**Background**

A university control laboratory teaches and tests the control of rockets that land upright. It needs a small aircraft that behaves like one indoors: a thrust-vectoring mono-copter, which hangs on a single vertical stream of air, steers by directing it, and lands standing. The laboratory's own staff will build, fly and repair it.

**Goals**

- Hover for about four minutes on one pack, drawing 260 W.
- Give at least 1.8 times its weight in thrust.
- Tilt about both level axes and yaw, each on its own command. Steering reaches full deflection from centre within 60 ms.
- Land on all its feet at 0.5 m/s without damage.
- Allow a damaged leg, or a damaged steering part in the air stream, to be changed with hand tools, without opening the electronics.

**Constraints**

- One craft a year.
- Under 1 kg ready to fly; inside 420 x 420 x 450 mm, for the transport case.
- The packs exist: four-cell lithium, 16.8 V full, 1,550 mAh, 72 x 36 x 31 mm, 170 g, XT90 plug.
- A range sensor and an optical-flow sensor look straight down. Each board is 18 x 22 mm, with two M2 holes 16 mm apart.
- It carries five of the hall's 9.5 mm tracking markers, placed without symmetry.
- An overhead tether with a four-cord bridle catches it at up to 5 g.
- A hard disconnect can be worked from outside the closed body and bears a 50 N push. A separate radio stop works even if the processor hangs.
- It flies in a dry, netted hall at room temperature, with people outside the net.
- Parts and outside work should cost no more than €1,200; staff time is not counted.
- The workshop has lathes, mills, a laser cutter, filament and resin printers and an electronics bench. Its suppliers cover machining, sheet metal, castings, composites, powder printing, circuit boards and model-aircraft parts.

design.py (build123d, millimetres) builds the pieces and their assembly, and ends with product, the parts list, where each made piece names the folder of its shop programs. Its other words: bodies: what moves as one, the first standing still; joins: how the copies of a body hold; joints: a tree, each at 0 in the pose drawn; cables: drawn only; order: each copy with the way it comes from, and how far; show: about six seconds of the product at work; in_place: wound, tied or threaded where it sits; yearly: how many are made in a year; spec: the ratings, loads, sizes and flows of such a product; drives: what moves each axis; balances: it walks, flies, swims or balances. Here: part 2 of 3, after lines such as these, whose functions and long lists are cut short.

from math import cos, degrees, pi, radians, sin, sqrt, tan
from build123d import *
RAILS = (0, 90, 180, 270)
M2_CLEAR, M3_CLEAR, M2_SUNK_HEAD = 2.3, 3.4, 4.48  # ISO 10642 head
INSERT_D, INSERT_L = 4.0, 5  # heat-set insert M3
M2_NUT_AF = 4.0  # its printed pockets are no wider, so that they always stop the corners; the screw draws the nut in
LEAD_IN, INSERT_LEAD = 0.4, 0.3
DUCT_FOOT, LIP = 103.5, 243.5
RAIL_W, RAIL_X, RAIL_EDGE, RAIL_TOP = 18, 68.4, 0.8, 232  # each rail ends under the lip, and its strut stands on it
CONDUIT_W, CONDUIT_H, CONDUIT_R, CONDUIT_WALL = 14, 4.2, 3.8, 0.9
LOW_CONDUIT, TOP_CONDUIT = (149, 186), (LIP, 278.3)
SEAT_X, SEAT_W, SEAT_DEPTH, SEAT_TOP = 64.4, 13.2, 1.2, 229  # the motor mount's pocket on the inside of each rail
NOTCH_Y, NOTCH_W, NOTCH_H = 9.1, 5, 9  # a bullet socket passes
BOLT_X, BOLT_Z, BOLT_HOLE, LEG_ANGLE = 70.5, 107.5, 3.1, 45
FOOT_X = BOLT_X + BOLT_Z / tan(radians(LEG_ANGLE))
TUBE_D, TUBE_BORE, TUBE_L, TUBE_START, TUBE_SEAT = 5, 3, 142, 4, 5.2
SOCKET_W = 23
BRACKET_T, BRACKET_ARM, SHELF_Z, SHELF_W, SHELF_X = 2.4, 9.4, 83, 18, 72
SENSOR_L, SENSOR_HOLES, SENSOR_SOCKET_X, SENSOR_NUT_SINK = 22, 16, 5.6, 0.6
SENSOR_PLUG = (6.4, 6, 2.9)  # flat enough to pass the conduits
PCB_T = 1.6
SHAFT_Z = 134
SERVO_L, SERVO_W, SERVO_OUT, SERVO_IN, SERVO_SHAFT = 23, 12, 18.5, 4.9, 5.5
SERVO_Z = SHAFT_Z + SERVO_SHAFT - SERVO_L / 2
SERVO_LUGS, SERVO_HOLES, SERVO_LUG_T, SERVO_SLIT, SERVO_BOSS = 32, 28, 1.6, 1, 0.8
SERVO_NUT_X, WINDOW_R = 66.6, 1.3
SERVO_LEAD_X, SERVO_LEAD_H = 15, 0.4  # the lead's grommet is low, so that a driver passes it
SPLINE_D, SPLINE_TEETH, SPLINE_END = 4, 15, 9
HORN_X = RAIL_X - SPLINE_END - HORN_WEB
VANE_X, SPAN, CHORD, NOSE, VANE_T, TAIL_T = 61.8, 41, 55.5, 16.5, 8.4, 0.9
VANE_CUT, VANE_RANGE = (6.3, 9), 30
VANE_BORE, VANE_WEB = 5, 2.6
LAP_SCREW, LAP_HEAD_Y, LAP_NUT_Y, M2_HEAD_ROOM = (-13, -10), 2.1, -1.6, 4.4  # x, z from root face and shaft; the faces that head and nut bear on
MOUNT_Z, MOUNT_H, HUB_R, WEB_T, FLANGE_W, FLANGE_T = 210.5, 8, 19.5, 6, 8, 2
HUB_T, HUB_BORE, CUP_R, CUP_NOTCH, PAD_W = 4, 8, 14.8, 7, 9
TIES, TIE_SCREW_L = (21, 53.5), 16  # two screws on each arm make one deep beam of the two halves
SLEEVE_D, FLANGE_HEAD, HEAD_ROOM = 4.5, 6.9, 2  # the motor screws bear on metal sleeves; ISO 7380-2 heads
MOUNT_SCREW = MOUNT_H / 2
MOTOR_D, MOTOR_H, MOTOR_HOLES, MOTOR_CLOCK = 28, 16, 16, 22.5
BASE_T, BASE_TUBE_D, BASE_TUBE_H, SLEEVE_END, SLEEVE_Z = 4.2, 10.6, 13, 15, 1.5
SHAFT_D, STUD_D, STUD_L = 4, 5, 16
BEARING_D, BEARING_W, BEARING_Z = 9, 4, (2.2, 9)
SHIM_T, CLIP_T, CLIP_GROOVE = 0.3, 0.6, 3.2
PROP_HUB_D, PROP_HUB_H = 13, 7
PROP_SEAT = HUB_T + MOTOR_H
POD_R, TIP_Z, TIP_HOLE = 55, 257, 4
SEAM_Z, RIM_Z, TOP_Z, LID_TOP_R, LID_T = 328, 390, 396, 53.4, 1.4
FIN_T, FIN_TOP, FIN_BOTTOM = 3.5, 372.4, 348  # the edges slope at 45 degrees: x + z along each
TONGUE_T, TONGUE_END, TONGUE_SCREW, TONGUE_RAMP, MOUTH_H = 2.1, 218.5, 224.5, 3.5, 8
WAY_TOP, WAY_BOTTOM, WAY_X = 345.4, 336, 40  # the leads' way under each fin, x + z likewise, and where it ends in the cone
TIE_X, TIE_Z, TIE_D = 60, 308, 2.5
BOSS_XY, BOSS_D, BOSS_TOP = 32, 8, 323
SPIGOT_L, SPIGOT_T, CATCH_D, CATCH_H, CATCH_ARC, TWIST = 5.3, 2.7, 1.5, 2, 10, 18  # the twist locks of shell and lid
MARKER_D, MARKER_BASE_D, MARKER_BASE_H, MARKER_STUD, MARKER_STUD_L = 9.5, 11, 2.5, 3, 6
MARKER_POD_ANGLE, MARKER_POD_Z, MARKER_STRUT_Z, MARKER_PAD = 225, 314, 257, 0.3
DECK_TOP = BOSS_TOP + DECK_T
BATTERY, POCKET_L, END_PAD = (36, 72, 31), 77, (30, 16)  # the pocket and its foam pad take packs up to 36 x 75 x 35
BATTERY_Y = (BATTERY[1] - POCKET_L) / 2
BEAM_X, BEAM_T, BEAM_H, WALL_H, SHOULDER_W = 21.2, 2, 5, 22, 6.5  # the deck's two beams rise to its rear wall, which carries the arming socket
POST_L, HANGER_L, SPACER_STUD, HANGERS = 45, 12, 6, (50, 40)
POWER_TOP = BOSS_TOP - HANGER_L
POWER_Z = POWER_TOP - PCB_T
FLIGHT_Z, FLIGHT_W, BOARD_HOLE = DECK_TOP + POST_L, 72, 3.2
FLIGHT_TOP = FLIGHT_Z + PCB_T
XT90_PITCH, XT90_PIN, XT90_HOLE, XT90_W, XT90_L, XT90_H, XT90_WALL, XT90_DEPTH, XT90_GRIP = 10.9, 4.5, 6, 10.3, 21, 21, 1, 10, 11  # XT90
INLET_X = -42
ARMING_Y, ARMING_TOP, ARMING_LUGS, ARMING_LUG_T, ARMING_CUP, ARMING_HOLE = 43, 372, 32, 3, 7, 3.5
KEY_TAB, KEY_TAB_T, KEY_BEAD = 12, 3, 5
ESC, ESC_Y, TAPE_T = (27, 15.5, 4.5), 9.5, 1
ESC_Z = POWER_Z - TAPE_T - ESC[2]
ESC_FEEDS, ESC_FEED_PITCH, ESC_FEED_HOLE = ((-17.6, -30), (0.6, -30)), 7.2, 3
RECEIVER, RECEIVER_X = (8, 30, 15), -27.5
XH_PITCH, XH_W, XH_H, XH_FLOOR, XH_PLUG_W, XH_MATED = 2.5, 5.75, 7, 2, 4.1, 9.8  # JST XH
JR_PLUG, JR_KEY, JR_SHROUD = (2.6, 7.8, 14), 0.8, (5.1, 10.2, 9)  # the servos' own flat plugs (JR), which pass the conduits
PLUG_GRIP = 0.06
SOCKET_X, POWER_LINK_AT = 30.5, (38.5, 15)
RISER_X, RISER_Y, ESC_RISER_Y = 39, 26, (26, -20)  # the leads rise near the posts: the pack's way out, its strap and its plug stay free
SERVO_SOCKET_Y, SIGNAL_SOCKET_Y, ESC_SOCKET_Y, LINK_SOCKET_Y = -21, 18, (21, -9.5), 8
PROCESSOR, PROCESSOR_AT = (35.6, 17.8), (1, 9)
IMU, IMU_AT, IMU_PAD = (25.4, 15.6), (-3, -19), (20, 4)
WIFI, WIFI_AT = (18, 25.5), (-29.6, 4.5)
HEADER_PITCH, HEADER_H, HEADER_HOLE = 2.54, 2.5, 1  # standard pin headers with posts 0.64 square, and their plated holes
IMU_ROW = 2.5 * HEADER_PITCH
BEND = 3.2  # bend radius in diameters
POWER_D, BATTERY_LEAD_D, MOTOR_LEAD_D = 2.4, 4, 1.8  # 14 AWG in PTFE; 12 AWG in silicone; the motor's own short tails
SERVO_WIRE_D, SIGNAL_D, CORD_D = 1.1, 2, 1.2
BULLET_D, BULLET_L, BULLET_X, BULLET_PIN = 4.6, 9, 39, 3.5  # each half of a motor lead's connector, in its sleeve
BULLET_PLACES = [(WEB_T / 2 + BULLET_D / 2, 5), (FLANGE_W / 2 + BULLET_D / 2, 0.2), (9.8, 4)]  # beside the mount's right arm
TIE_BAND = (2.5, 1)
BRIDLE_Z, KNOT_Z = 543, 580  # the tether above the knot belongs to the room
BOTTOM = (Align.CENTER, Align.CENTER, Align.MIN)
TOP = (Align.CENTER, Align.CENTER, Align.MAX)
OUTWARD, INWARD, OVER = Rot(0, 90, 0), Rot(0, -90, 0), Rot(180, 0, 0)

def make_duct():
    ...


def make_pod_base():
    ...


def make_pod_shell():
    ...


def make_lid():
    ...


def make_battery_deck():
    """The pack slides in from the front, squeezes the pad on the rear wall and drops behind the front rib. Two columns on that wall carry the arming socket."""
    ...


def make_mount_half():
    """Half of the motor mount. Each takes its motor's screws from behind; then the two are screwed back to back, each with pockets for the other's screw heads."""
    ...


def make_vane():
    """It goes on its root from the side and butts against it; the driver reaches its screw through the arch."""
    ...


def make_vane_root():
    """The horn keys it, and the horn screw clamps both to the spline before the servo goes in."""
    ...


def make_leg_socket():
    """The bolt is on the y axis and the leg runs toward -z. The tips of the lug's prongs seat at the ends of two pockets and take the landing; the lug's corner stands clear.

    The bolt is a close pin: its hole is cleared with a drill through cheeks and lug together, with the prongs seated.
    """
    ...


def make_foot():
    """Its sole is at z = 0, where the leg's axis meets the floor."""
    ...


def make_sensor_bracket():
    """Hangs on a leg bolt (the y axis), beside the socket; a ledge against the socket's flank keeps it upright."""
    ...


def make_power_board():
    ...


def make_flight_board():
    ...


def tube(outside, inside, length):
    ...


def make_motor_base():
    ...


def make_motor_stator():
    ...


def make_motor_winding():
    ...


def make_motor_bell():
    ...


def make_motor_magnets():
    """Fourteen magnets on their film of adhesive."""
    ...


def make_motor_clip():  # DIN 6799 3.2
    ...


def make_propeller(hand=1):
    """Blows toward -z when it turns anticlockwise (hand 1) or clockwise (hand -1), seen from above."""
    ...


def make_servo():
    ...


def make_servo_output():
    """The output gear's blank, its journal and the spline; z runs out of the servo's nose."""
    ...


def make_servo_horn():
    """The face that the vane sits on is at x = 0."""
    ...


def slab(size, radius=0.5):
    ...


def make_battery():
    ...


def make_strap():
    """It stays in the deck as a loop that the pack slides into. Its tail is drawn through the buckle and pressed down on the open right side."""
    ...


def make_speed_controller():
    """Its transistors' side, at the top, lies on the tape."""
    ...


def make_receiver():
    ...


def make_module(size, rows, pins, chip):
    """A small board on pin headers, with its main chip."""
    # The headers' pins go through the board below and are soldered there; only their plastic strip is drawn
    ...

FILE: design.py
def make_processor():
    with BuildPart() as processor:
        add(make_module(PROCESSOR, (3 * HEADER_PITCH, -3 * HEADER_PITCH), 14, 10))
        with Locations((2.5 - PROCESSOR[0] / 2, 0, HEADER_H + PCB_T)):  # micro USB
            Box(5.6, 7.5, 2.6, align=BOTTOM)
    return processor.part


def make_wifi_module():
    with BuildPart() as module:
        Box(*WIFI, 0.8, align=BOTTOM)
        with Locations((0, -2.9, 0)):
            Box(15.8, 17.6, 3.1, align=BOTTOM)
    return module.part


def make_inertial_module():
    return make_module(IMU, (IMU_ROW,), 10, 4.5)


def sensor_board():
    """A breakout board that looks toward -z, with its lead's plug in the socket at +y."""
    with BuildPart() as sensor:
        with Locations((0, 0, -PCB_T)):
            add(slab((SHELF_W, SENSOR_L, PCB_T), 2.5))
            with Locations((SENSOR_SOCKET_X, SENSOR_L / 2 - 3, 0)):
                Box(*SENSOR_PLUG, align=TOP)
        with GridLocations(0, SENSOR_HOLES, 1, 2):
            Hole(M2_CLEAR / 2)
    return sensor.part


def make_rangefinder():
    with BuildPart() as sensor:
        add(sensor_board())
        with Locations((0, 0, -PCB_T)):
            Box(2.5, 4.9, 1.6, align=TOP)
    return sensor.part


def make_flow_sensor():
    with BuildPart() as sensor:
        add(sensor_board())
        with Locations((0, 0, -PCB_T)):  # the lens between two lamps
            Cone(2.5, 3.5, 4, align=TOP)
            with GridLocations(13, 0, 2, 1):
                Box(2.8, 3.5, 1.8, align=TOP)
    return sensor.part


def make_cable_tie():
    """Holds the six connectors of the motor leads to the right arm of the mount."""
    r, (_, low, high) = BULLET_D / 2 / cos(radians(15)), map(Vector, BULLET_PLACES)
    half = [Vector(WEB_T / 2, -MOUNT_H), *[at + Vector(r, 0).rotate(Axis.Z, a) for at, a in ((low, -45), (low, -15), (high, -15), (high, 15), (high, 45), (high, 75))],
            Vector(WEB_T / 2, MOUNT_H)]
    with BuildPart() as tie:
        with BuildSketch(Plane.YZ):
            bundle = Polygon(*half, *[-p for p in half], align=None)
            offset(amount=TIE_BAND[1], kind=Kind.INTERSECTION)
            add(bundle, mode=Mode.SUBTRACT)
        extrude(amount=TIE_BAND[0] / 2, both=True)
        with Locations((0, high.X + r, high.Y)):
            Box(4.5, 3.5, 4.5, align=(Align.CENTER, Align.MIN, Align.CENTER))
    return tie.part


def make_bullet_plug():
    """The sleeve is below z = 0, the sprung pin above."""
    with BuildPart() as plug:
        Cylinder(BULLET_D / 2, BULLET_L, align=TOP)
        Cylinder((BULLET_PIN + PLUG_GRIP) / 2, 5, align=BOTTOM)
        chamfer(plug.edges().sort_by(Axis.Z)[-1], LEAD_IN)
    return plug.part


def make_bullet_socket():
    with BuildPart() as socket:
        Cylinder(BULLET_D / 2, BULLET_L, align=BOTTOM)
        Cylinder(BULLET_PIN / 2, 5.5, align=BOTTOM, mode=Mode.SUBTRACT)
    return socket.part


def xh_length(pins):
    return (pins - 1) * XH_PITCH + 4.9


def make_socket(pins):  # JST XH, along y, keyed by the slots in its +x wall
    with BuildPart() as socket:
        Box(XH_W, xh_length(pins), XH_H, align=BOTTOM)
        with Locations((0, 0, XH_FLOOR)):
            Box(XH_PLUG_W, xh_length(pins) - 1.6, XH_H, align=BOTTOM, mode=Mode.SUBTRACT)
        with Locations((XH_W / 2, 0, XH_FLOOR + 1)), GridLocations(0, (pins - 1) * XH_PITCH, 1, 2):
            Box(2, 1.4, XH_H, align=BOTTOM, mode=Mode.SUBTRACT)
    return socket.part


def make_plug(pins):
    with BuildPart() as plug:
        Box(XH_PLUG_W + PLUG_GRIP, xh_length(pins) - 1.6, XH_MATED - XH_FLOOR, align=BOTTOM)
        chamfer(plug.faces().sort_by(Axis.Z)[0].edges(), LEAD_IN)
        with Locations((0, 0, XH_MATED - XH_FLOOR)):
            Box(XH_PLUG_W + PLUG_GRIP, xh_length(pins), 0.9, align=TOP)
        with Locations((XH_PLUG_W / 2, 0, 1.2)), GridLocations(0, (pins - 1) * XH_PITCH, 1, 2):
            Box(1.4, 1, 2.4, align=BOTTOM)
    return plug.part


def jr_outline(plane, grow=0):
    """Two bevelled corners key a servo's plug."""
    with BuildSketch(plane) as outline:
        Rectangle(JR_PLUG[0] + grow, JR_PLUG[1])
        chamfer(outline.vertices().group_by(Axis.X)[-1], JR_KEY)
    return outline.sketch


def make_servo_socket():
    with BuildPart() as socket:
        Box(*JR_SHROUD, align=BOTTOM)
        extrude(jr_outline(Plane.XY.offset(HEADER_H)), amount=JR_SHROUD[2], mode=Mode.SUBTRACT)
    return socket.part


def make_servo_plug():
    with BuildPart() as plug:
        extrude(jr_outline(Plane.XY, PLUG_GRIP), amount=JR_PLUG[2])
        chamfer(plug.faces().sort_by(Axis.Z)[0].edges(), INSERT_LEAD)
    return plug.part


def xt90_outline(plane, inset=0):
    with BuildSketch(plane) as outline:
        Rectangle(XT90_W - 2 * inset, XT90_L - 2 * inset)
        chamfer(outline.vertices().group_by(Axis.Y)[0], 3 - inset / 2)
    return outline.sketch


def xt90_male(cups):
    """Its back is at z = 0; the solder cups stand out below."""
    with BuildPart() as socket:
        extrude(xt90_outline(Plane.XY), amount=XT90_H)
        extrude(xt90_outline(Plane.XY.offset(XT90_H), XT90_WALL), amount=-XT90_DEPTH, mode=Mode.SUBTRACT)
        with Locations((0, 0, XT90_H - XT90_DEPTH)), GridLocations(0, XT90_PITCH, 1, 2):
            Cylinder(XT90_PIN / 2, XT90_DEPTH - 1, align=BOTTOM)
        with GridLocations(0, XT90_PITCH, 1, 2):
            Cylinder(XT90_HOLE / 2 - 0.1, cups, align=TOP)
    return socket.part


def make_battery_socket():
    return xt90_male(PCB_T + 1.4)


def make_arming_socket():
    with BuildPart() as socket:
        add(xt90_male(ARMING_CUP))
        with BuildSketch(Plane.XY.offset(XT90_H)):
            SlotCenterToCenter(ARMING_LUGS, BOSS_D, rotation=90)
            add(xt90_outline(Plane.XY, XT90_WALL), mode=Mode.SUBTRACT)
            with GridLocations(0, ARMING_LUGS, 1, 2):
                Circle(M3_CLEAR / 2, mode=Mode.SUBTRACT)
        extrude(amount=-ARMING_LUG_T)
    return socket.part


def make_battery_plug():  # XT90, female
    with BuildPart() as plug:
        extrude(xt90_outline(Plane.XY), amount=XT90_GRIP)
        extrude(xt90_outline(Plane.XY, XT90_WALL), amount=-XT90_DEPTH)
        with Locations((0, 0, -XT90_DEPTH)), GridLocations(0, XT90_PITCH, 1, 2):
            Cylinder((XT90_PIN - PLUG_GRIP) / 2, XT90_DEPTH - 0.5, align=BOTTOM, mode=Mode.SUBTRACT)
    return plug.part


def make_arming_key():
    """An XT90 plug whose two contacts are bridged under a cap with a beaded grip."""
    with BuildPart() as key:
        add(make_battery_plug())
        with Locations((0, 0, XT90_GRIP)):
            Box(XT90_W, KEY_TAB_T, KEY_TAB - KEY_BEAD / 2, align=BOTTOM)
        with Locations(Pos(0, 0, XT90_GRIP + KEY_TAB - KEY_BEAD / 2) * OUTWARD):
            Cylinder(KEY_BEAD / 2, XT90_W)
    return key.part


# ---------------------------------------------------------------- bought: markers and fasteners
def make_marker_base():
    with BuildPart() as base:
        Cylinder(MARKER_BASE_D / 2, MARKER_BASE_H, align=BOTTOM)
        chamfer(base.edges().sort_by(Axis.Z)[-1], 1.2)
        Cylinder(MARKER_STUD / 2, MARKER_BASE_H + MARKER_STUD_L, align=BOTTOM)
    return base.part


def make_marker():
    with BuildPart() as marker:
        with Locations((0, 0, MARKER_D / 2 - 0.5)):
            Sphere(MARKER_D / 2)
        split(bisect_by=Plane.XY)
        Cylinder(MARKER_STUD / 2, MARKER_STUD_L + 1, align=BOTTOM, mode=Mode.SUBTRACT)
    return marker.part


def make_button_screw(length):  # ISO 7380 M3
    with BuildPart() as screw:
        with BuildSketch(Plane.XZ):
            with BuildLine():
                Polyline((1.15, 1.65), (0, 1.65), (0, -length), (1.15, -length), (1.5, 0.35 - length), (1.5, 0), (2.85, 0), (2.85, 0.25))
                RadiusArc((2.85, 0.25), (1.15, 1.65), -3.2)
            make_face()
        revolve(axis=Axis.Z)
        with BuildSketch(Plane.XY.offset(1.65)):
            RegularPolygon(1, 6, major_radius=False)
        extrude(amount=-1.05, mode=Mode.SUBTRACT)
    return screw.part


def make_flange_screw(length):  # ISO 7380-2 M3
    with BuildPart() as screw:
        add(make_button_screw(length))
        Cylinder(FLANGE_HEAD / 2, 0.55, align=BOTTOM)
    return screw.part


def make_countersunk_screw(d, head, length):  # ISO 10642
    with BuildPart() as screw:
        with BuildSketch(Plane.XZ):
            Polygon((0, 0), (0, -length), (0.4 * d, -length), (d / 2, 0.1 * d - length), (d / 2, (d - head) / 2), (head / 2, 0), align=None)
        revolve(axis=Axis.Z)
        with BuildSketch():
            RegularPolygon(d / 3, 6, major_radius=False)
        extrude(amount=-0.4 * d, mode=Mode.SUBTRACT)
    return screw.part


def make_pan_screw(length):  # ISO 7045 M2
    with BuildPart() as screw:
        Cylinder(2, 1.6, align=BOTTOM)
        fillet(screw.edges().sort_by(Axis.Z)[-1], 0.9)
        Cylinder(1, length, align=TOP)
        with Locations((0, 0, 1.6)):
            for angle in (0, 90):
                Box(2, 0.5, 0.9, rotation=(0, 0, angle), align=TOP, mode=Mode.SUBTRACT)
    return screw.part


def make_lock_nut(d, flats, height, collar):  # ISO 10511
    with BuildPart() as nut:
        with BuildSketch():
            RegularPolygon(flats / 2, 6, major_radius=False)
        extrude(amount=height)
        with Locations((0, 0, height)):
            Cone(0.47 * flats, 0.4 * flats, collar, align=BOTTOM)
        Hole(d / 2)
    return nut.part


def make_insert():  # brass heat-set insert M3, without the knurl that melts into the hole's wall
    with BuildPart() as insert:
        Cylinder(INSERT_D / 2, INSERT_L, align=TOP)
        Hole(1.5)
    return insert.part


def make_spacer(length):  # hexagon spacer M3, male to female; the stud points to -z
    with BuildPart() as spacer:
        with BuildSketch():
            RegularPolygon(2.75, 6, major_radius=False)
        extrude(amount=length)
        Cylinder(1.5, SPACER_STUD, align=TOP)
        with Locations((0, 0, length)):
            Hole(1.5, 7)
    return spacer.part


# ---------------------------------------------------------------- places
def on_rails(place, angles=RAILS):
    return [Rot(0, 0, a) * place for a in angles]


def corners(pitch_x, pitch_y, z):
    return [Pos(sx * pitch_x / 2, sy * pitch_y / 2, z) for sx, sy in ((1, 1), (-1, 1), (-1, -1), (1, -1))]


def radial(angle):
    return [round(cos(radians(angle)), 6), round(sin(radians(angle)), 6), 0]


def lap_screw_place(y):
    """On a vane's cross screw, looking out toward +y."""
    return Pos(LAP_SCREW[0], y, LAP_SCREW[1]) * Rot(-90, 0, 0)


HALVES = [Pos(0, 0, MOUNT_Z), Pos(0, 0, MOUNT_Z) * OVER]  # upper, lower
MOTORS = [half * Pos(0, 0, HUB_T) * Rot(0, 0, MOTOR_CLOCK) for half in HALVES]
MOUNT_ENDS = [half * end for half in HALVES for end in on_rails(Pos(SEAT_X, 0, MOUNT_SCREW) * OUTWARD)]
MOUNT_END_ANGLES = [*RAILS, *(-a for a in RAILS)]
TIE_PLACES = [place for r in TIES for place in on_rails(Pos(r, 0, MOUNT_H))]
MOTOR_SCREWS = [motor * c for motor in MOTORS for c in corners(MOTOR_HOLES, MOTOR_HOLES, -HUB_T)]
BULLETS = [half * Pos(BULLET_X, y, z) * OUTWARD for half in HALVES for y, z in BULLET_PLACES]
SERVOS = on_rails(Pos(RAIL_X, 0, SHAFT_Z))
VANES = on_rails(Pos(VANE_X, 0, SHAFT_Z))
LEGS = on_rails(Pos(BOLT_X, 0, BOLT_Z) * Rot(0, LEG_ANGLE - 90, 0))
PLAIN_RAILS, SENSOR_RAILS = RAILS[0::2], RAILS[1::2]  # rangefinder at the rear, flow sensor at the front
SENSORS = on_rails(Pos(SHELF_X, 0, SHELF_Z), SENSOR_RAILS)
SIGNAL_RAILS = RAILS[1:]  # sockets of rangefinder, receiver and flow sensor
SERVO_SOCKETS = on_rails(Pos(SOCKET_X, SERVO_SOCKET_Y, FLIGHT_TOP))
SOCKETS_3 = [Pos(SOCKET_X, y, FLIGHT_TOP) for y in ESC_SOCKET_Y]
SOCKETS_4 = [Pos(SOCKET_X, LINK_SOCKET_Y, FLIGHT_TOP), Pos(*POWER_LINK_AT, POWER_TOP)]
SOCKETS_6 = on_rails(Pos(SOCKET_X, SIGNAL_SOCKET_Y, FLIGHT_TOP), SIGNAL_RAILS)
ARMING = Pos(0, ARMING_Y, ARMING_TOP) * Rot(0, 0, 90)
ARMING_SCREWS = [ARMING * Pos(0, s * ARMING_LUGS / 2, 0) for s in (1, -1)]
MARKER_SEATS = [(MARKER_POD_ANGLE, POD_R + MARKER_PAD, MARKER_POD_Z, "Pod base-1"), (RAILS[0], RAIL_X + CONDUIT_H, MARKER_STRUT_Z, "Pod base-1"),
                (RAILS[2], RAIL_X + CONDUIT_H, MARKER_STRUT_Z, "Pod base-1"), (RAILS[2], RAIL_X + SERVO_OUT, SERVO_Z, "Servo-3"), (RAILS[3], RAIL_X + SERVO_OUT, SERVO_Z, "Servo-4")]
MARKERS = [Rot(0, 0, a) * Pos(r, 0, z) * OUTWARD for a, r, z, _ in MARKER_SEATS]


# ---------------------------------------------------------------- leads
def lead(d, finish, turns, place=Location()):
    """A lead that runs straight between its turns and rounds each of them."""
    points = [(place * Pos(*p)).position for p in turns]
    ways = [(b - a).normalized() for a, b in zip(points, points[1:])]
    through = [(points[0], ways[0])]
    for p, u, v in zip(points[1:], ways, ways[1:]):
        back = BEND * d * tan(radians(u.get_angle(v)) / 2)
        through += [(p - u * back, u), (p + v * back, v)]
    through.append((points[-1], ways[-1]))
    return {"d": d, "finish": finish, "through": [["frame", [round(c, 2) for c in p], [round(c, 4) for c in w]] for p, w in through]}


def into_plug(d, riser_y, y, mated=XH_MATED):
    """Up beside the flight board, over, and down into a plug on its +x edge."""
    top = FLIGHT_TOP + mated
    return [(RISER_X, riser_y, top + BEND * d + 1), (SOCKET_X, y, top + BEND * d + 1), (SOCKET_X, y, top)]


def servo_leads(angle):
    """Ground, 5 V and pulse: up through both conduits, under the fin, aside under the power board, and up the pod."""
    x, outer, slope, wires = RAIL_X + 2.6, RAIL_X + 6, WAY_TOP - 1.1, []
    start = (RAIL_X + SERVO_LEAD_X, SHAFT_Z + SERVO_SHAFT + SERVO_LEAD_H)
    for k, colour in ((-1, "#4a2418"), (0, "#b02018"), (1, "#d06a20")):
        step = k * (SERVO_WIRE_D + 0.05)
        y, turn = step - (2.3 if angle in SENSOR_RAILS else 0), WAY_X + 3 - 0.8 * step
        turns = [(start[0], step, start[1]), (start[0], step, start[1] + 6.5), (x, y, start[1] + 6.5), (x, y, MOUNT_Z - 4), (outer, y, TONGUE_SCREW - 5), (outer, y, LIP + 1), (x, y, LIP + MOUTH_H - 1),
                 (x, y, slope - x), (turn, y, slope - turn), (turn, y - 8, slope - turn + 2.5), (RISER_X - 0.8 * step, step - RISER_Y, POWER_Z - 3 + 0.8 * step),
                 *into_plug(SERVO_WIRE_D, 1.3 * step - RISER_Y, SERVO_SOCKET_Y + k * HEADER_PITCH, HEADER_H + JR_PLUG[2])]
        wires.append(lead(SERVO_WIRE_D, f"{colour} rubber", turns, Rot(0, 0, angle)))
    return wires


def sensor_lead(angle):
    """Six cores from the sensor's plug, past the servo, and up beside the servo's lead."""
    x, y, slope, turn, z = RAIL_X + 1.5, 3.2, WAY_TOP - 3.3, WAY_X + 2, SHELF_Z - PCB_T - 1.5
    socket_x, beside = SHELF_X + SENSOR_SOCKET_X, SERVO_W / 2 + 1.6
    turns = [(socket_x, SENSOR_L / 2, z), (socket_x, 18, z), (socket_x - 1, 16.5, BOLT_Z + 4), (RAIL_X + 6, beside, SERVO_Z), (RAIL_X + 5, beside, SERVO_Z + 12), (x, y, LOW_CONDUIT[0] + 1),
             (x, y, LOW_CONDUIT[1] + 2), (RAIL_X + 3.4, 4.6, MOUNT_Z - 6), (RAIL_X + 3.6, 4.6, TONGUE_SCREW + 4), (RAIL_X + 3.5, y, LIP + 0.5), (x, y, LIP + MOUTH_H), (x, y, slope - x),
             (turn, y, slope - turn), (RISER_X, RISER_Y, POWER_Z - 3), *into_plug(SIGNAL_D, RISER_Y, SIGNAL_SOCKET_Y - 2)]
    return lead(SIGNAL_D, "#4e1712 rubber", turns, Rot(0, 0, angle))


def motor_leads(half):
    """A motor's own three tails, from its sleeve to their connectors."""
    root, end, wires = HUB_T + SLEEVE_Z, BULLET_X - BULLET_L, []
    for k, (y, z) in enumerate(BULLET_PLACES, -1):
        start, bend = (Vector(r, k * (MOTOR_LEAD_D + 0.1)).rotate(Axis.Z, MOTOR_CLOCK) for r in (SLEEVE_END, HUB_R + 1.5))
        wires.append(lead(MOTOR_LEAD_D, "black rubber", [(start.X, start.Y, root), (bend.X, bend.Y, root), (end - 2.5, y, z), (end, y, z)], half))
    return wires


def phase_leads(side):
    """Three phases from the connectors of a motor (1 upper, -1 lower), out through the notch and up the strut, in two layers, to its controller."""
    pitch, end, z, wires = POWER_D + 0.1, BULLET_X + BULLET_L, ESC_Z + 2, []
    near, far = NOTCH_Y - pitch / 2, NOTCH_Y + pitch / 2
    notch = [(near, 2.8), (near, 0.1), (far, 1.5)]  # y, z in the notch
    lanes = [(0, pitch / 2, 0), (1, 3.3, 1), (0, 1.5 * pitch, 2)]  # layer and y in the conduit; the controller's pad
    if side < 0:  # of the two leads that lie one over the other in the notch, the lower takes the wider loop
        lanes[:2] = lanes[1::-1]
    for (across, up), (notch_y, notch_z), (layer, y, pad) in zip(BULLET_PLACES, notch, lanes):
        start, level, pad_y = MOUNT_Z + side * up, MOUNT_Z + side * notch_z, ESC_Y + 3.5 * pad - 5
        loop, over, x = (RAIL_X + out + layer * (pitch + more) for out, more in ((8.5, 0.3), (3.5, 0), (-0.5, 0)))
        slope, rise = WAY_TOP - 1.8 - 3.6 * (1 - layer), LIP + 0.4 + 0.8 * layer
        turns = [(end, across, start), (end + 1.5, across, start), (end + 10, notch_y, level), (loop, notch_y, level), (loop, notch_y, TONGUE_SCREW), (over, y, LIP - 4), (over, y, rise),
                 (x, y, rise + 6.6), (x, y, slope - x), (WAY_X + 6, y, slope - WAY_X - 6), (ESC[0] / 2 + 8, pad_y, z), (ESC[0] / 2, pad_y, z)]
        wires.append(lead(POWER_D, "black rubber", [(a, side * b, c) for a, b, c in turns]))
    return wires


def pod_leads():
    """Battery, arming socket, controller feeds and signals, the 5 V link, and the receiver's lead."""
    wires, plug_top, side_x, entry = [], POWER_TOP + XT90_H + XT90_GRIP, -BATTERY[0] / 2, DECK_TOP + BATTERY[2] - 5
    for side, turn, colour in ((1, (-25.5, -20), "#b02018"), (-1, (-28, -27.5), "black")):  # the pack's leads stay in front of the strap
        y = side * XT90_PITCH / 2
        wires.append(lead(BATTERY_LEAD_D, f"{colour} rubber", [(INLET_X, y, plug_top), (INLET_X, y, plug_top + 19), (*turn, entry), (side_x, turn[1], entry)]))
        wires.append(lead(BATTERY_LEAD_D, "#b02018 rubber", [(y, ARMING_Y, POWER_TOP), (y, ARMING_Y, ARMING_TOP - XT90_H - ARMING_CUP)]))
    for side, socket_y, riser_y, (feed_x, feed_y), drops in zip((1, -1), ESC_SOCKET_Y, ESC_RISER_Y, ESC_FEEDS, ((12, 15), (9, 9))):
        for k, colour, drop in zip((-1, 1), ("#b02018", "black"), drops):
            x, y, hole_x, low = 2 - ESC[0] / 2, side * ESC_Y + k * ESC_FEED_PITCH / 2, feed_x - side * k * ESC_FEED_PITCH / 2, ESC_Z - drop
            wires.append(lead(POWER_D, f"{colour} rubber", [(x, y, ESC_Z), (x, y, low), (hole_x, feed_y, low), (hole_x, feed_y, POWER_Z)]))
        y, z = side * (ESC_Y + 5.5), ESC_Z + 2
        wires.append(lead(1.2, "white rubber", [(ESC[0] / 2, y, z), (ESC[0] / 2 + 8, y, z), (RISER_X - 2, riser_y, z), *into_plug(1.2, riser_y, socket_y)]))
    for k, colour in ((1.5, "#b02018"), (0.5, "#b02018"), (-0.5, "black"), (-1.5, "black")):
        x, y = POWER_LINK_AT[0], POWER_LINK_AT[1] + k * XH_PITCH
        wires.append(lead(1.5, f"{colour} rubber", [(x, y, POWER_TOP + XH_MATED), *into_plug(1.5, y, LINK_SOCKET_Y + k * XH_PITCH)]))
    end, z = RECEIVER[1] / 2, DECK_TOP + RECEIVER[2] - 3
    wires.append(lead(SIGNAL_D, "grey rubber", [(-RECEIVER_X, end, z), (-RECEIVER_X, end + 6, z), (RISER_X, RISER_Y, z + 6), *into_plug(SIGNAL_D, RISER_Y, SIGNAL_SOCKET_Y - 2)], Rot(0, 0, RAILS[2])))
    return wires


def bridle():
    """Four cords, tied through the fins, that pass over the rim and meet under the tether."""
    x = POD_R + CORD_D
    turns = [(TIE_X, -FIN_T / 2, TIE_Z), (TIE_X, FIN_T / 2 + 4.5, TIE_Z), (x, 4, SEAM_Z + 6), (x, 0, RIM_Z + 3), (CORD_D, 0, BRIDLE_Z), (CORD_D, 0, KNOT_Z)]
    return [lead(CORD_D, "#2f6a45 cord", turns, Rot(0, 0, a)) for a in RAILS]


if __name__ == "__main__":
    mount_half, vane, vane_root, leg_socket, foot, bracket = make_mount_half(), make_vane(), make_vane_root(), make_leg_socket(), make_foot(), make_sensor_bracket()
    motor_base, stator, winding, bell, magnets, clip = make_motor_base(), make_motor_stator(), make_motor_winding(), make_motor_bell(), make_motor_magnets(), make_motor_clip()
    outer_ring, inner_ring, shim = tube(BEARING_D, 5.7, BEARING_W), tube(5.6, SHAFT_D, BEARING_W), tube(5.6, SHAFT_D, SHIM_T)
    servo, servo_output, horn = make_servo(), make_servo_output(), make_servo_horn()
    leg_tube, marker_base, marker = tube(TUBE_D, TUBE_BORE, TUBE_L), make_marker_base(), make_marker()
    screw_6, screw_8, leg_bolt, bracket_bolt = map(make_button_screw, (6, 8, 28, 30))
    motor_screw, tie_screw, sleeve = make_flange_screw(8), make_flange_screw(TIE_SCREW_L), tube(SLEEVE_D, 3.2, HUB_T)
    horn_screw, small_screw = make_countersunk_screw(2, M2_SUNK_HEAD, 8), make_pan_screw(6)
    small_nut, leg_nut, prop_nut = make_lock_nut(2, M2_NUT_AF, 1.6, 0.6), make_lock_nut(3, 5.5, 2.4, 1.6), make_lock_nut(5, 8, 4.7, 1.5)
    insert, post, hanger, bullet_plug, bullet_socket = make_insert(), make_spacer(POST_L), make_spacer(HANGER_L), make_bullet_plug(), make_bullet_socket()
    controller, controller_tape = make_speed_controller(), slab((ESC[0] - 6, ESC[1] - 2, TAPE_T))
    sockets, plugs = ({n: make(n) for n in (3, 4, 6)} for make in (make_socket, make_plug))
    servo_socket, servo_plug = make_servo_socket(), make_servo_plug()
    in_socket = Pos(0, 0, XH_FLOOR)
    bolt_head = Pos(BOLT_X, SOCKET_W / 2, BOLT_Z) * Rot(-90, 0, 0)
    servo_holes = [Rot(0, 0, a) * Pos(0, 0, SERVO_Z + s * SERVO_HOLES / 2) for a in RAILS for s in (1, -1)]
    sensor_holes = [p * Pos(0, s * SENSOR_HOLES / 2, 0) for p in SENSORS for s in (1, -1)]

    assembly = Compound(children=[
        Location() * make_duct(),  # Duct-1
        Location() * make_pod_base(),  # Pod base-1
        Pos(0, 0, SEAM_Z) * make_pod_shell(),  # Pod shell-1
        Pos(0, 0, RIM_Z) * make_lid(),  # Lid-1
        *[p * insert for p in on_rails(Pos(RAIL_X, 0, TONGUE_SCREW) * OUTWARD)],  # Rail insert
        *[p * screw_6 for p in on_rails(Pos(RAIL_X + TONGUE_T, 0, TONGUE_SCREW) * OUTWARD)],  # Tongue screw
        *[p * mount_half for p in HALVES],  # Mount half
        *[p * insert for p in MOUNT_ENDS],  # Mount insert
        *[p * Pos(0, 0, RAIL_X - SEAT_X) * screw_8 for p in MOUNT_ENDS],  # Mount screw
        *[HALVES[1] * p * insert for p in TIE_PLACES],  # Arm insert
        *[HALVES[0] * p * tie_screw for p in TIE_PLACES],  # Arm screw
        *[p * motor_base for p in MOTORS],  # Motor base
        *[p * stator for p in MOTORS],  # Motor stator
        *[p * winding for p in MOTORS],  # Motor winding

        *[p * Pos(0, 0, z) * outer_ring for p in MOTORS for z in BEARING_Z],  # Motor bearing outer ring
        *[p * Pos(0, 0, z) * inner_ring for p in MOTORS for z in BEARING_Z],  # Motor bearing inner ring
        *[p * bell for p in MOTORS],  # Motor bell
        *[p * magnets for p in MOTORS],  # Motor magnets
        *[p * Pos(0, 0, BEARING_Z[0] - SHIM_T) * shim for p in MOTORS],  # Motor shaft washer
        *[p * Pos(0, 0, BEARING_Z[0] - SHIM_T - CLIP_T) * clip for p in MOTORS],  # Motor shaft clip
        *[p * sleeve for p in MOTOR_SCREWS],  # Screw sleeve
        *[p * OVER * motor_screw for p in MOTOR_SCREWS],  # Motor screw
        *[p * bullet_plug for p in BULLETS],  # Bullet plug
        *[p * bullet_socket for p in BULLETS],  # Bullet socket
        Pos(BULLET_X, 0, MOUNT_Z) * make_cable_tie(),  # Cable tie-1
        Pos(0, 0, MOUNT_Z + PROP_SEAT) * Rot(0, 0, 35) * make_propeller(1),  # Upper propeller-1
        Pos(0, 0, MOUNT_Z - PROP_SEAT - PROP_HUB_H) * Rot(0, 0, 43) * make_propeller(-1),  # Lower propeller-1
        *[p * Pos(0, 0, PROP_SEAT + PROP_HUB_H) * prop_nut for p in HALVES],  # Propeller nut
        *[p * servo for p in SERVOS],  # Servo
        *[p * INWARD * servo_output for p in SERVOS],  # Servo output
        *[p * horn for p in on_rails(Pos(HORN_X, 0, SHAFT_Z))],  # Servo horn
        *[p * horn_screw for p in on_rails(Pos(HORN_X - VANE_WEB, 0, SHAFT_Z) * INWARD)],  # Horn screw
        *[p * vane_root for p in VANES],  # Vane root
        *[p * vane for p in VANES],  # Vane
        *[p * lap_screw_place(LAP_HEAD_Y) * small_screw for p in VANES],  # Vane screw
        *[p * lap_screw_place(LAP_NUT_Y) * OVER * small_nut for p in VANES],  # Vane nut
        *[p * Pos(RAIL_X + SERVO_LUG_T, 0, 0) * OUTWARD * small_screw for p in servo_holes],  # Servo screw
        *[p * Pos(SERVO_NUT_X, 0, 0) * INWARD * small_nut for p in servo_holes],  # Servo nut
        *[p * leg_socket for p in LEGS],  # Leg socket
        *[p * Pos(0, 0, -TUBE_START - TUBE_L) * leg_tube for p in LEGS],  # Leg tube
        *[p * foot for p in on_rails(Pos(FOOT_X, 0, 0))],  # Foot
        *[p * leg_bolt for p in on_rails(bolt_head, PLAIN_RAILS)],  # Leg bolt
        *[p * Pos(0, 0, BRACKET_T) * bracket_bolt for p in on_rails(bolt_head, SENSOR_RAILS)],  # Bracket bolt
        *[p * leg_nut for p in on_rails(Pos(BOLT_X, -SOCKET_W / 2, BOLT_Z) * Rot(90, 0, 0))],  # Leg nut
        *[p * bracket for p in on_rails(Pos(BOLT_X, 0, BOLT_Z), SENSOR_RAILS)],  # Sensor bracket
        SENSORS[0] * make_rangefinder(),  # Rangefinder-1
        SENSORS[1] * make_flow_sensor(),  # Flow sensor-1
        *[p * Pos(0, 0, -PCB_T) * OVER * small_screw for p in sensor_holes],  # Sensor screw
        *[p * Pos(0, 0, BRACKET_T - SENSOR_NUT_SINK) * Rot(0, 0, 90) * small_nut for p in sensor_holes],  # Sensor nut
        *[p * insert for p in corners(2 * BOSS_XY, 2 * BOSS_XY, BOSS_TOP)],  # Pod insert
        Pos(0, 0, BOSS_TOP) * make_battery_deck(),  # Battery deck-1
        *[p * OVER * insert for p in corners(*HANGERS, BOSS_TOP)],  # Deck insert
        *[p * OVER * hanger for p in corners(*HANGERS, BOSS_TOP)],  # Short spacer
        Pos(0, 0, POWER_Z) * make_power_board(),  # Power board-1
        *[p * OVER * screw_6 for p in corners(*HANGERS, POWER_Z)],  # Board screw
        *[Pos(0, s * ESC_Y, POWER_Z - TAPE_T) * controller_tape for s in (1, -1)],  # Controller tape
        *[Pos(0, s * ESC_Y, ESC_Z) * controller for s in (1, -1)],  # Speed controller
        Pos(INLET_X, 0, POWER_TOP) * make_battery_socket(),  # Battery socket-1
        Pos(INLET_X, 0, POWER_TOP + XT90_H) * make_battery_plug(),  # Battery plug-1
        Pos(0, BATTERY_Y, DECK_TOP) * make_battery(),  # Battery-1
        Pos(0, BATTERY_Y, DECK_TOP) * make_strap(),  # Battery strap-1
        Pos(0, POCKET_L / 2, DECK_TOP + WALL_H / 2) * Rot(90, 0, 0) * slab((*END_PAD, POCKET_L - BATTERY[1])),  # End pad-1
        *[p * Pos(0, 0, -ARMING_LUG_T) * insert for p in ARMING_SCREWS],  # Column insert
        ARMING * Pos(0, 0, -XT90_H) * make_arming_socket(),  # Arming socket-1
        *[p * screw_8 for p in ARMING_SCREWS],  # Column screw
        ARMING * make_arming_key(),  # Arming key-1
        Pos(RECEIVER_X, 0, DECK_TOP) * slab((RECEIVER[0] - 1, RECEIVER[1] - 4, TAPE_T)),  # Receiver tape-1
        Pos(RECEIVER_X, 0, DECK_TOP + TAPE_T) * make_receiver(),  # Receiver-1
        *[p * post for p in corners(2 * BOSS_XY, 2 * BOSS_XY, DECK_TOP)],  # Long spacer
        Pos(0, 0, FLIGHT_Z) * make_flight_board(),  # Flight board-1
        *[p * screw_6 for p in corners(2 * BOSS_XY, 2 * BOSS_XY, FLIGHT_TOP)],  # Board screw
        Pos(*PROCESSOR_AT, FLIGHT_TOP) * Rot(0, 0, -90) * make_processor(),  # Processor module-1
        Pos(*IMU_AT, FLIGHT_TOP) * make_inertial_module(),  # Inertial module-1
        Pos(IMU_AT[0], IMU_AT[1] - IMU_ROW + 1, FLIGHT_TOP) * slab((*IMU_PAD, HEADER_H)),  # Module tape-1
        Pos(*WIFI_AT, FLIGHT_TOP) * Rot(0, 0, 90) * make_wifi_module(),  # WiFi module-1
        *[p * servo_socket for p in SERVO_SOCKETS],  # Servo socket
        *[p * Pos(0, 0, HEADER_H) * servo_plug for p in SERVO_SOCKETS],  # Servo plug
        *[p * sockets[3] for p in SOCKETS_3],  # Three-pin socket
        *[p * sockets[4] for p in SOCKETS_4],  # Four-pin socket
        *[p * sockets[6] for p in SOCKETS_6],  # Six-pin socket
        *[p * in_socket * plugs[3] for p in SOCKETS_3],  # Three-pin plug
        *[p * in_socket * plugs[4] for p in SOCKETS_4],  # Four-pin plug
        *[p * in_socket * plugs[6] for p in SOCKETS_6],  # Six-pin plug
        *[p * marker_base for p in MARKERS],  # Marker base
        *[p * Pos(0, 0, MARKER_BASE_H) * marker for p in MARKERS],  # Marker
    ])


# ---------------------------------------------------------------- product
def made(folder, material, finish):
    return {"folder": folder, "material": material, "finish": finish}


def bought(name, grams, material, finish, **more):
    return {"bought": name, "grams": grams, "material": material, "finish": finish, **more}


def thread(male, d, pitch, start, end):
    return {"male": male, "d": d, "pitch": pitch, "from": list(start), "to": list(end)}


def copies(name, first, last=None):
    return [f"{name}-{n}" for n in range(first, (last or first) + 1)]


def put(names, way, travel):
    return {"put": names if isinstance(names, list) else [names], "from": list(way), "travel": travel}


def turned(way, angle):
    return [round(c, 6) for c in Vector(way).rotate(Axis.Z, angle)]


def motor_parts(n):
    """The fixed and the turning parts of motor n."""
    return ([f"Motor base-{n}", f"Motor stator-{n}", f"Motor winding-{n}", *copies("Motor bearing outer ring", 2 * n - 1, 2 * n)],
            [f"Motor bell-{n}", f"Motor magnets-{n}", f"Motor shaft washer-{n}", f"Motor shaft clip-{n}", *copies("Motor bearing inner ring", 2 * n - 1, 2 * n)])


def drive_group(n, up):
    fixed, turning = motor_parts(n)
    return {"group": f"drive {n}", "steps": [{"put": [f"Mount half-{n}"]},
                                             *[put(f"Mount insert-{k + 1}", radial(MOUNT_END_ANGLES[k]), 10) for k in range(4 * n - 4, 4 * n)],
                                             *([put(copies("Arm insert", 1, len(TIE_PLACES)), DOWN, 10)] if up < 0 else []),
                                             put(copies("Screw sleeve", 4 * n - 3, 4 * n), (0, 0, up), 10),
                                             put(fixed + turning, (0, 0, up), 20),
                                             put(copies("Motor screw", 4 * n - 3, 4 * n), (0, 0, -up), 15)]}


def bullet_steps(n):
    """Each pair is mated in the intake, between two blades, and laid against the arm."""
    side = 1 if n <= len(BULLET_PLACES) else -1
    return [{"group": f"phase {n}", "steps": [{"put": [f"Bullet plug-{n}"]}, put(f"Bullet socket-{n}", (1, 0, 0), 8)]},
            {"put": [f"@phase {n}"], "path": [[0, 8 * side, 0], *([[0, 0, 11], [0, -32, 0], [0, 0, 27]] if side > 0 else [[0, 0, 43]]), [60, -60, 0]]}]


def servo_steps(n, a):
    """Horn and root are screwed to the servo on the bench, and pass the window with it."""
    out, inward = radial(a), radial(a + 180)
    return [{"group": f"root {n}", "steps": [{"put": [f"Vane root-{n}"]}, put(f"Vane nut-{n}", radial(a - 90), 6)]},
            {"group": f"servo {n}", "steps": [{"put": [f"Servo-{n}", f"Servo output-{n}"]}, put(f"Servo horn-{n}", inward, 8), put(f"@root {n}", inward, 8), put(f"Horn screw-{n}", inward, 25)]},
            put(copies("Servo nut", 2 * n - 1, 2 * n), inward, 10), put(f"@servo {n}", out, 40), put(copies("Servo screw", 2 * n - 1, 2 * n), out, 30)]


def vane_steps(n, a):
    return [{"put": [f"Vane-{n}"], "path": [turned((0, 9, 0), a), [0, 0, -70]]}, put(f"Vane screw-{n}", radial(a + 90), 60)]


def leg_steps(n, a):
    down_leg = turned((cos(radians(LEG_ANGLE)), 0, -sin(radians(LEG_ANGLE))), a)
    steps = [{"group": f"leg {n}", "steps": [{"put": [f"Leg socket-{n}"]}, put(f"Leg tube-{n}", down_leg, 15), put(f"Foot-{n}", down_leg, 15)]}, put(f"@leg {n}", down_leg, 25)]
    k = (n + 1) // 2
    if a in SENSOR_RAILS:
        steps += [{"group": f"sensor {k}", "steps": [{"put": [f"Sensor bracket-{k}"]}, put(copies("Sensor nut", 2 * k - 1, 2 * k), UP, 3), put(SENSOR_NAMES[k - 1], DOWN, 10),
                                                     put(copies("Sensor screw", 2 * k - 1, 2 * k), DOWN, 10)]}, put(f"@sensor {k}", radial(a + 90), 30)]
    return steps + [put(f"Bracket bolt-{k}" if a in SENSOR_RAILS else f"Leg bolt-{k}", radial(a + 90), 35), put(f"Leg nut-{n}", radial(a - 90), 12)]


def twist_on(name, travel):
    return {**put(name, UP, travel), "turn": {"at": [0, 0, SEAM_Z], "axis": list(UP), "angle": TWIST}}


UP, DOWN = (0, 0, 1), (0, 0, -1)
NUMBERED_RAILS = list(enumerate(RAILS, 1))
SENSOR_NAMES = ("Rangefinder-1", "Flow sensor-1")
MOTOR = "brushless outrunner motor 2306, 2600 rpm/V, 16.8 V 45 A"
SERVO = "metal-gear micro servo 23 x 12, 5 V 0.6 A, 0.08 s/60 deg"
WHITE, BLACK, CREAM, YELLOW = "#ecebe6 plastic", "#161616 plastic", "#efe9d8 plastic", "#e8b818 plastic"
PLUGGED = (("Three-pin", len(SOCKETS_3)), ("Four-pin", len(SOCKETS_4)), ("Six-pin", len(SOCKETS_6)))
FLIGHT_SOCKETS = [*copies("Servo socket", 1, 4), *copies("Three-pin socket", 1, 2), "Four-pin socket-1", *copies("Six-pin socket", 1, 3)]
POWER_PARTS = ["Battery socket-1", "Four-pin socket-2"]
MODULES = ["Processor module-1", "Inertial module-1", "WiFi module-1"]
KV, FULL_VOLTS, ESC_AMPS, PEAK_AMPS = 2600, 16.8, 32, 45
NEWTON_METRES_PER_AMP = 60 / (2 * pi * KV)

product = {
    "name": "Thrust-vectoring mono-copter",
    "yearly": 1,
    "pieces": {
        "Duct": made("duct", "PA12", WHITE),
        "Pod base": made("pod_base", "PA12", "#d9d7d4 plastic"),
        "Pod shell": made("pod_shell", "PA12", "#d0cdcd plastic"),
        "Lid": made("lid", "PA12", BLACK),
        "Battery deck": made("battery_deck", "PETG", BLACK),
        "Mount half": made("mount_half", "ASA", WHITE),
        "Vane": made("vane", "PETG", WHITE),
        "Vane root": made("vane_root", "PA12", WHITE),
        "Leg socket": made("leg_socket", "PA12", BLACK),
        "Foot": made("foot", "PETG", BLACK),
        "Sensor bracket": made("sensor_bracket", "PA12", BLACK),
        "Power board": made("power_board", "FR4", "#1d6b3a plastic"),
        "Flight board": made("flight_board", "FR4", "#1d6b3a plastic"),
        "Leg tube": bought(f"carbon fibre tube {TUBE_D} x {TUBE_BORE} x {TUBE_L}", 2.8, "carbon fibre", BLACK),
        "Motor base": bought(MOTOR, 4, "aluminium", "#8c1c20 paint", threads=[thread(False, 3, 0.5, p.position, p.position + (0, 0, BASE_T)) for p in corners(MOTOR_HOLES, MOTOR_HOLES, 0)]),
        "Motor stator": bought(MOTOR, 7.5, "steel", "#3d7a4a paint"),
        "Motor winding": bought(MOTOR, 5.5, "copper", "copper"),
        "Motor bearing outer ring": bought(MOTOR, 0.7, "steel", "steel"),
        "Motor bearing inner ring": bought(MOTOR, 0.3, "steel", "steel"),
        "Motor bell": bought(MOTOR, 9.5, "steel", "dark grey paint", threads=[thread(True, STUD_D, 0.8, (0, 0, MOTOR_H + 5), (0, 0, MOTOR_H + STUD_L))]),
        "Motor magnets": bought(MOTOR, 4.4, "neodymium", "nickel"),
        "Motor shaft washer": bought(MOTOR, 0.03, "brass", "brass"),
        "Motor shaft clip": bought(MOTOR, 0.1, "steel", "blackened steel"),
        "Bullet plug": bought("bullet plug 3.5 mm, 50 A, in a heat-shrink sleeve", 0.6, "brass", BLACK),
        "Bullet socket": bought("bullet socket 3.5 mm, 50 A, in a heat-shrink sleeve", 0.6, "brass", BLACK),
        "Cable tie": bought("cable tie 2.5 x 100", 0.2, "PA6", BLACK, flexible=True),
        "Upper propeller": bought("propeller 5 x 4.5 inch, three blades, anticlockwise", 4.5, "PC", "#8e9094 plastic"),
        "Lower propeller": bought("propeller 5 x 4.5 inch, three blades, clockwise", 4.5, "PC", "#8e9094 plastic"),
        "Servo": bought(SERVO, 12.5, "ABS", "#5e1a16 plastic"),
        "Servo output": bought(SERVO, 1.2, "brass", "brass", threads=[thread(False, 2, 0.4, (0, 0, SPLINE_END), (0, 0, SPLINE_END - 6))]),
        "Servo horn": bought("servo horn, single arm, 4 mm spline", 0.2, "PA6", CREAM),
        "Speed controller": bought("brushless speed controller 32 A, 45 A peak, 2S to 6S, DShot with telemetry", 3.5, "FR4", "#20242c plastic"),
        "Controller tape": bought("double-sided thermal tape 1 mm", 0.4, "acrylic", "#b8bcc4 plastic"),
        "Battery": bought("lithium polymer battery 4S 14.8 V 1550 mAh 75C, 72 x 36 x 31", 170, "lithium polymer", "#2b2d33 plastic"),
        "Battery strap": bought("hook-and-loop battery strap 16 mm, with buckle", 3, "fabric", "#b02018 plastic", flexible=True),
        "End pad": bought("self-adhesive soft foam pad 8 mm, squeezed to 5", 0.2, "foam", BLACK),
        "Battery socket": bought("XT90 connector, male, 90 A", 7, "PA6", YELLOW),
        "Battery plug": bought("XT90 plug, female, 90 A", 7.5, "PA6", YELLOW),
        "Arming socket": bought("XT90 panel connector with two lugs, male, 90 A", 8, "PA6", YELLOW),
        "Arming key": bought("XT90 arming plug, female, bridged, 90 A", 10, "PA6", "#b02018 plastic"),
        "Receiver": bought("radio receiver 2.4 GHz, four pulse-width channels, 5 V 40 mA", 4, "ABS", BLACK),
        "Receiver tape": bought("double-sided foam tape 1 mm", 0.2, "foam", "#b8bcc4 plastic"),
        "Processor module": bought("Teensy 4.0 microcontroller module, 600 MHz, 5 V 100 mA", 5, "FR4", "#17542e plastic"),
        "Inertial module": bought("BNO080 nine-axis inertial module, 3.3 V 15 mA", 2.5, "FR4", "#5a2a82 plastic"),
        "Module tape": bought("double-sided foam tape 2.5 mm", 0.1, "foam", "#b8bcc4 plastic"),
        "WiFi module": bought("ESP32-WROOM-32 WiFi module, 3.3 V 240 mA", 2.2, "FR4", "nickel"),
        "Rangefinder": bought("VL53L1X time-of-flight rangefinder module, 3.3 V 20 mA", 1.5, "FR4", BLACK),
        "Flow sensor": bought("PMW3901 optical-flow sensor module with lamps, 3.3 V 30 mA", 2, "FR4", BLACK),
        **{f"{word} socket": bought(f"JST B{n}B-XH-A socket, 3 A", round(0.12 * n, 1), "PA6", CREAM) for (word, _), n in zip(PLUGGED, (3, 4, 6))},
        **{f"{word} plug": bought(f"JST XHP-{n} plug, 3 A", round(0.1 * n, 1), "PA6", CREAM) for (word, _), n in zip(PLUGGED, (3, 4, 6))},
        "Servo socket": bought("keyed servo header, three pins at 2.54 mm, 3 A", 0.5, "PA6", BLACK),
        "Servo plug": bought("JR servo plug, three contacts at 2.54 mm, 3 A", 0.4, "PA6", BLACK),
        "Marker base": bought("adhesive marker base with M3 stud", 0.3, "ABS", BLACK, threads=[thread(True, 3, 0.5, (0, 0, MARKER_BASE_H), (0, 0, MARKER_BASE_H + MARKER_STUD_L))]),
        "Marker": bought("reflective tracking marker 9.5 mm, M3", 0.5, "ABS", "#8f8c88 plastic", threads=[thread(False, 3, 0.5, (0, 0, 0), (0, 0, MARKER_STUD_L + 1))]),
        **{name: bought(f"aluminium hexagon spacer M3 x {length}, male to female", grams, "aluminium", "aluminium",
                        threads=[thread(True, 3, 0.5, (0, 0, 0), (0, 0, -SPACER_STUD)), thread(False, 3, 0.5, (0, 0, length), (0, 0, length - 7))])
           for name, length, grams in (("Long spacer", POST_L, 2.7), ("Short spacer", HANGER_L, 0.8))},
        **{name: {"bought": "INSERT M3x5"} for name in ("Rail insert", "Mount insert", "Arm insert", "Pod insert", "Deck insert", "Column insert")},
        **{name: {"bought": "ISO7380 M3x6"} for name in ("Tongue screw", "Board screw")},
        **{name: {"bought": "ISO7380 M3x8"} for name in ("Mount screw", "Column screw")},
        "Leg bolt": {"bought": "ISO7380 M3x28", "finish": "blackened steel"},
        "Bracket bolt": {"bought": "ISO7380 M3x30", "finish": "blackened steel"},
        "Leg nut": {"bought": "ISO10511 M3", "finish": "blackened steel"},
        **{name: bought(f"flanged button head screw M3 x {length}", grams, "steel", "blackened steel", threads=[thread(True, 3, 0.5, (0, 0, 0), (0, 0, -length))])
           for name, length, grams in (("Motor screw", 8, 0.6), ("Arm screw", TIE_SCREW_L, 1))},
        "Screw sleeve": bought("knurled brass compression limiter for M3, 4.5 x 4", 0.25, "brass", "brass"),
        "Propeller nut": {"bought": "ISO7040 M5"},
        "Horn screw": {"bought": "ISO10642 M2x8"},
        **{name: {"bought": "ISO7045 M2x6"} for name in ("Servo screw", "Vane screw", "Sensor screw")},
        **{name: {"bought": "ISO10511 M2"} for name in ("Servo nut", "Vane nut", "Sensor nut")},
    },
    "bodies": {
        "frame": ["Duct-1"],
        "upper rotor": [*motor_parts(1)[1], "Upper propeller-1", "Propeller nut-1"],
        "lower rotor": [*motor_parts(2)[1], "Lower propeller-1", "Propeller nut-2"],
        **{f"vane {n}": [f"{name}-{n}" for name in ("Vane", "Vane root", "Vane screw", "Vane nut", "Servo output", "Servo horn", "Horn screw")] for n, _ in NUMBERED_RAILS},
    },
    # Every screw and stud that has no lock nut takes a thread-locker that is safe on plastics; no join names it
    "joins": [
        ["Pod shell-1", "Pod base-1", "snap"], ["Lid-1", "Pod shell-1", "snap"],  # twist locks, drawn tight by their slope and kept there by four detents
        # The inserts and sleeves are knurled and melted in
        *[[f"Rail insert-{n}", "Duct-1", "press"] for n in range(1, 5)],
        *[[f"Mount insert-{n}", f"Mount half-{(n + 3) // 4}", "press"] for n in range(1, 9)],
        *[[f"Screw sleeve-{n}", f"Mount half-{(n + 3) // 4}", "press"] for n in range(1, 9)],
        *[[name, "Mount half-2", "press"] for name in copies("Arm insert", 1, len(TIE_PLACES))],
        *[[f"Pod insert-{n}", "Pod base-1", "press"] for n in range(1, 5)],
        *[[name, "Battery deck-1", "press"] for name in copies("Deck insert", 1, 4) + copies("Column insert", 1, 2)],
        *[[f"Leg tube-{n}", f"{end}-{n}", "glue"] for n in range(1, 5) for end in ("Leg socket", "Foot")],
        # Tapes, pad and marker bases are self-adhesive
        *[[f"Controller tape-{n}", other, "glue"] for n in (1, 2) for other in ("Power board-1", f"Speed controller-{n}")],
        *[["Receiver tape-1", other, "glue"] for other in ("Battery deck-1", "Receiver-1")],
        *[["Module tape-1", other, "glue"] for other in ("Flight board-1", "Inertial module-1")],
        ["End pad-1", "Battery deck-1", "glue"],
        *[[f"Marker base-{n}", seat[-1], "glue"] for n, seat in enumerate(MARKER_SEATS, 1)],
        *[[name, "Flight board-1", "solder"] for name in MODULES + FLIGHT_SOCKETS],
        *[[name, "Power board-1", "solder"] for name in POWER_PARTS],
        # Plugs hold by their sprung contacts and detents, and pull out by hand
        *[[f"{word} plug-{n}", f"{word} socket-{n}", "press"] for word, count in PLUGGED for n in range(1, count + 1)],
        *[[f"Servo plug-{n}", f"Servo socket-{n}", "press"] for n, _ in NUMBERED_RAILS],
        ["Battery plug-1", "Battery socket-1", "press"], ["Arming key-1", "Arming socket-1", "press"],
        *[[f"Bullet plug-{n}", f"Bullet socket-{n}", "press"] for n in range(1, len(BULLETS) + 1)],
        *[["Cable tie-1", name, "tie"] for name in copies("Mount half", 1, 2) + copies("Bullet socket", 1, len(BULLETS))],
        ["Battery strap-1", "Battery-1", "tie"], ["Battery strap-1", "Battery deck-1", "tie"],  # it closes by hook and loop
    ],
    # The legs stand fixed on their stops
    "joints": [
        {"name": "upper rotor", "type": "hinge", "on": "frame", "moves": "upper rotor", "at": [0, 0, MOUNT_Z + PROP_SEAT], "axis": list(UP)},
        {"name": "lower rotor", "type": "hinge", "on": "frame", "moves": "lower rotor", "at": [0, 0, MOUNT_Z - PROP_SEAT], "axis": list(DOWN)},
        *[{"name": f"vane {n}", "type": "hinge", "on": "frame", "moves": f"vane {n}", "at": turned((VANE_X, 0, SHAFT_Z), a), "axis": radial(a), "range": [-VANE_RANGE, VANE_RANGE]}
          for n, a in NUMBERED_RAILS],
    ],
    "drives": [
        *[{"joint": joint, "by": [f"Motor stator-{n}", f"Motor bell-{n}"], "rated": round(NEWTON_METRES_PER_AMP * ESC_AMPS, 3), "peak": round(NEWTON_METRES_PER_AMP * PEAK_AMPS, 3),
           "speed": round(KV * FULL_VOLTS * 6), "brake": False} for n, joint in ((1, "upper rotor"), (2, "lower rotor"))],
        *[{"joint": f"vane {n}", "by": [f"Servo-{n}", f"Servo output-{n}"], "rated": 0.057, "peak": 0.2, "speed": 750, "brake": False} for n, _ in NUMBERED_RAILS],
    ],
    "balances": True,
    # Rails. Battery, 14.8 V (16.8 full): 17 A in hover, 64 A at the controllers' rating, 90 A for seconds. 12 AWG and an XT90 to the power board; its plus runs through the arming key.
    # A 50 A fuse and 14 AWG feeds to each speed controller; three 14 AWG phases to each motor, by bullet connectors on the mount's right arm.
    # A phase carries 26 A rms at the rating and 37 A at the peak: a whole pack would warm it by 45 or 70 K even without the air that cools it.
    # 5 V, 3 A: fused step-down converter on the power board; four-pin link to the flight board; it feeds the four servos and the receiver.
    # Logic, 4.6 V, 0.5 A: from the 5 V through a diode on the flight board, or from the processor's USB, which so reaches no drive; it feeds the processor and the 3.3 V regulator.
    # 3.3 V, 0.4 A: regulator on the flight board; it feeds the stop gate, the WiFi and inertial modules and, by their six-core leads, the rangefinder (I2C) and the flow sensor (SPI).
    # Each servo takes its pulse from the processor by its three-wire lead; each controller takes DShot and returns speed, volts and amps by a flat three-core lead.
    # Nothing disconnects the pack in the air: from the controllers' volts the processor warns at 14 V and lands. The balance lead serves only the charger and is not drawn
    # Stop: the pilot's switch on receiver channel 4 shuts both DShot lines in a gate that the processor cannot hold open; servos and processor run on. Another channel caps the throttles.
    # The arming key goes in last and comes out first, through the closed lid; without it every drive is dead, also with USB plugged in. There are no brakes or encoders, and the intake has no guard.
    # Every lead is threaded finished: the servos' plugs go up the conduits before the deck goes in; the sensors' plugs and the phases' bullet sockets go down them, one at a time.
    # A lead of several cores is drawn as one, and the bridle without its knots
    "cables": [*[wire for a in RAILS for wire in servo_leads(a)], *map(sensor_lead, SENSOR_RAILS), *motor_leads(HALVES[0]), *motor_leads(HALVES[1]), *phase_leads(1), *phase_leads(-1),
               *pod_leads(), *bridle()],
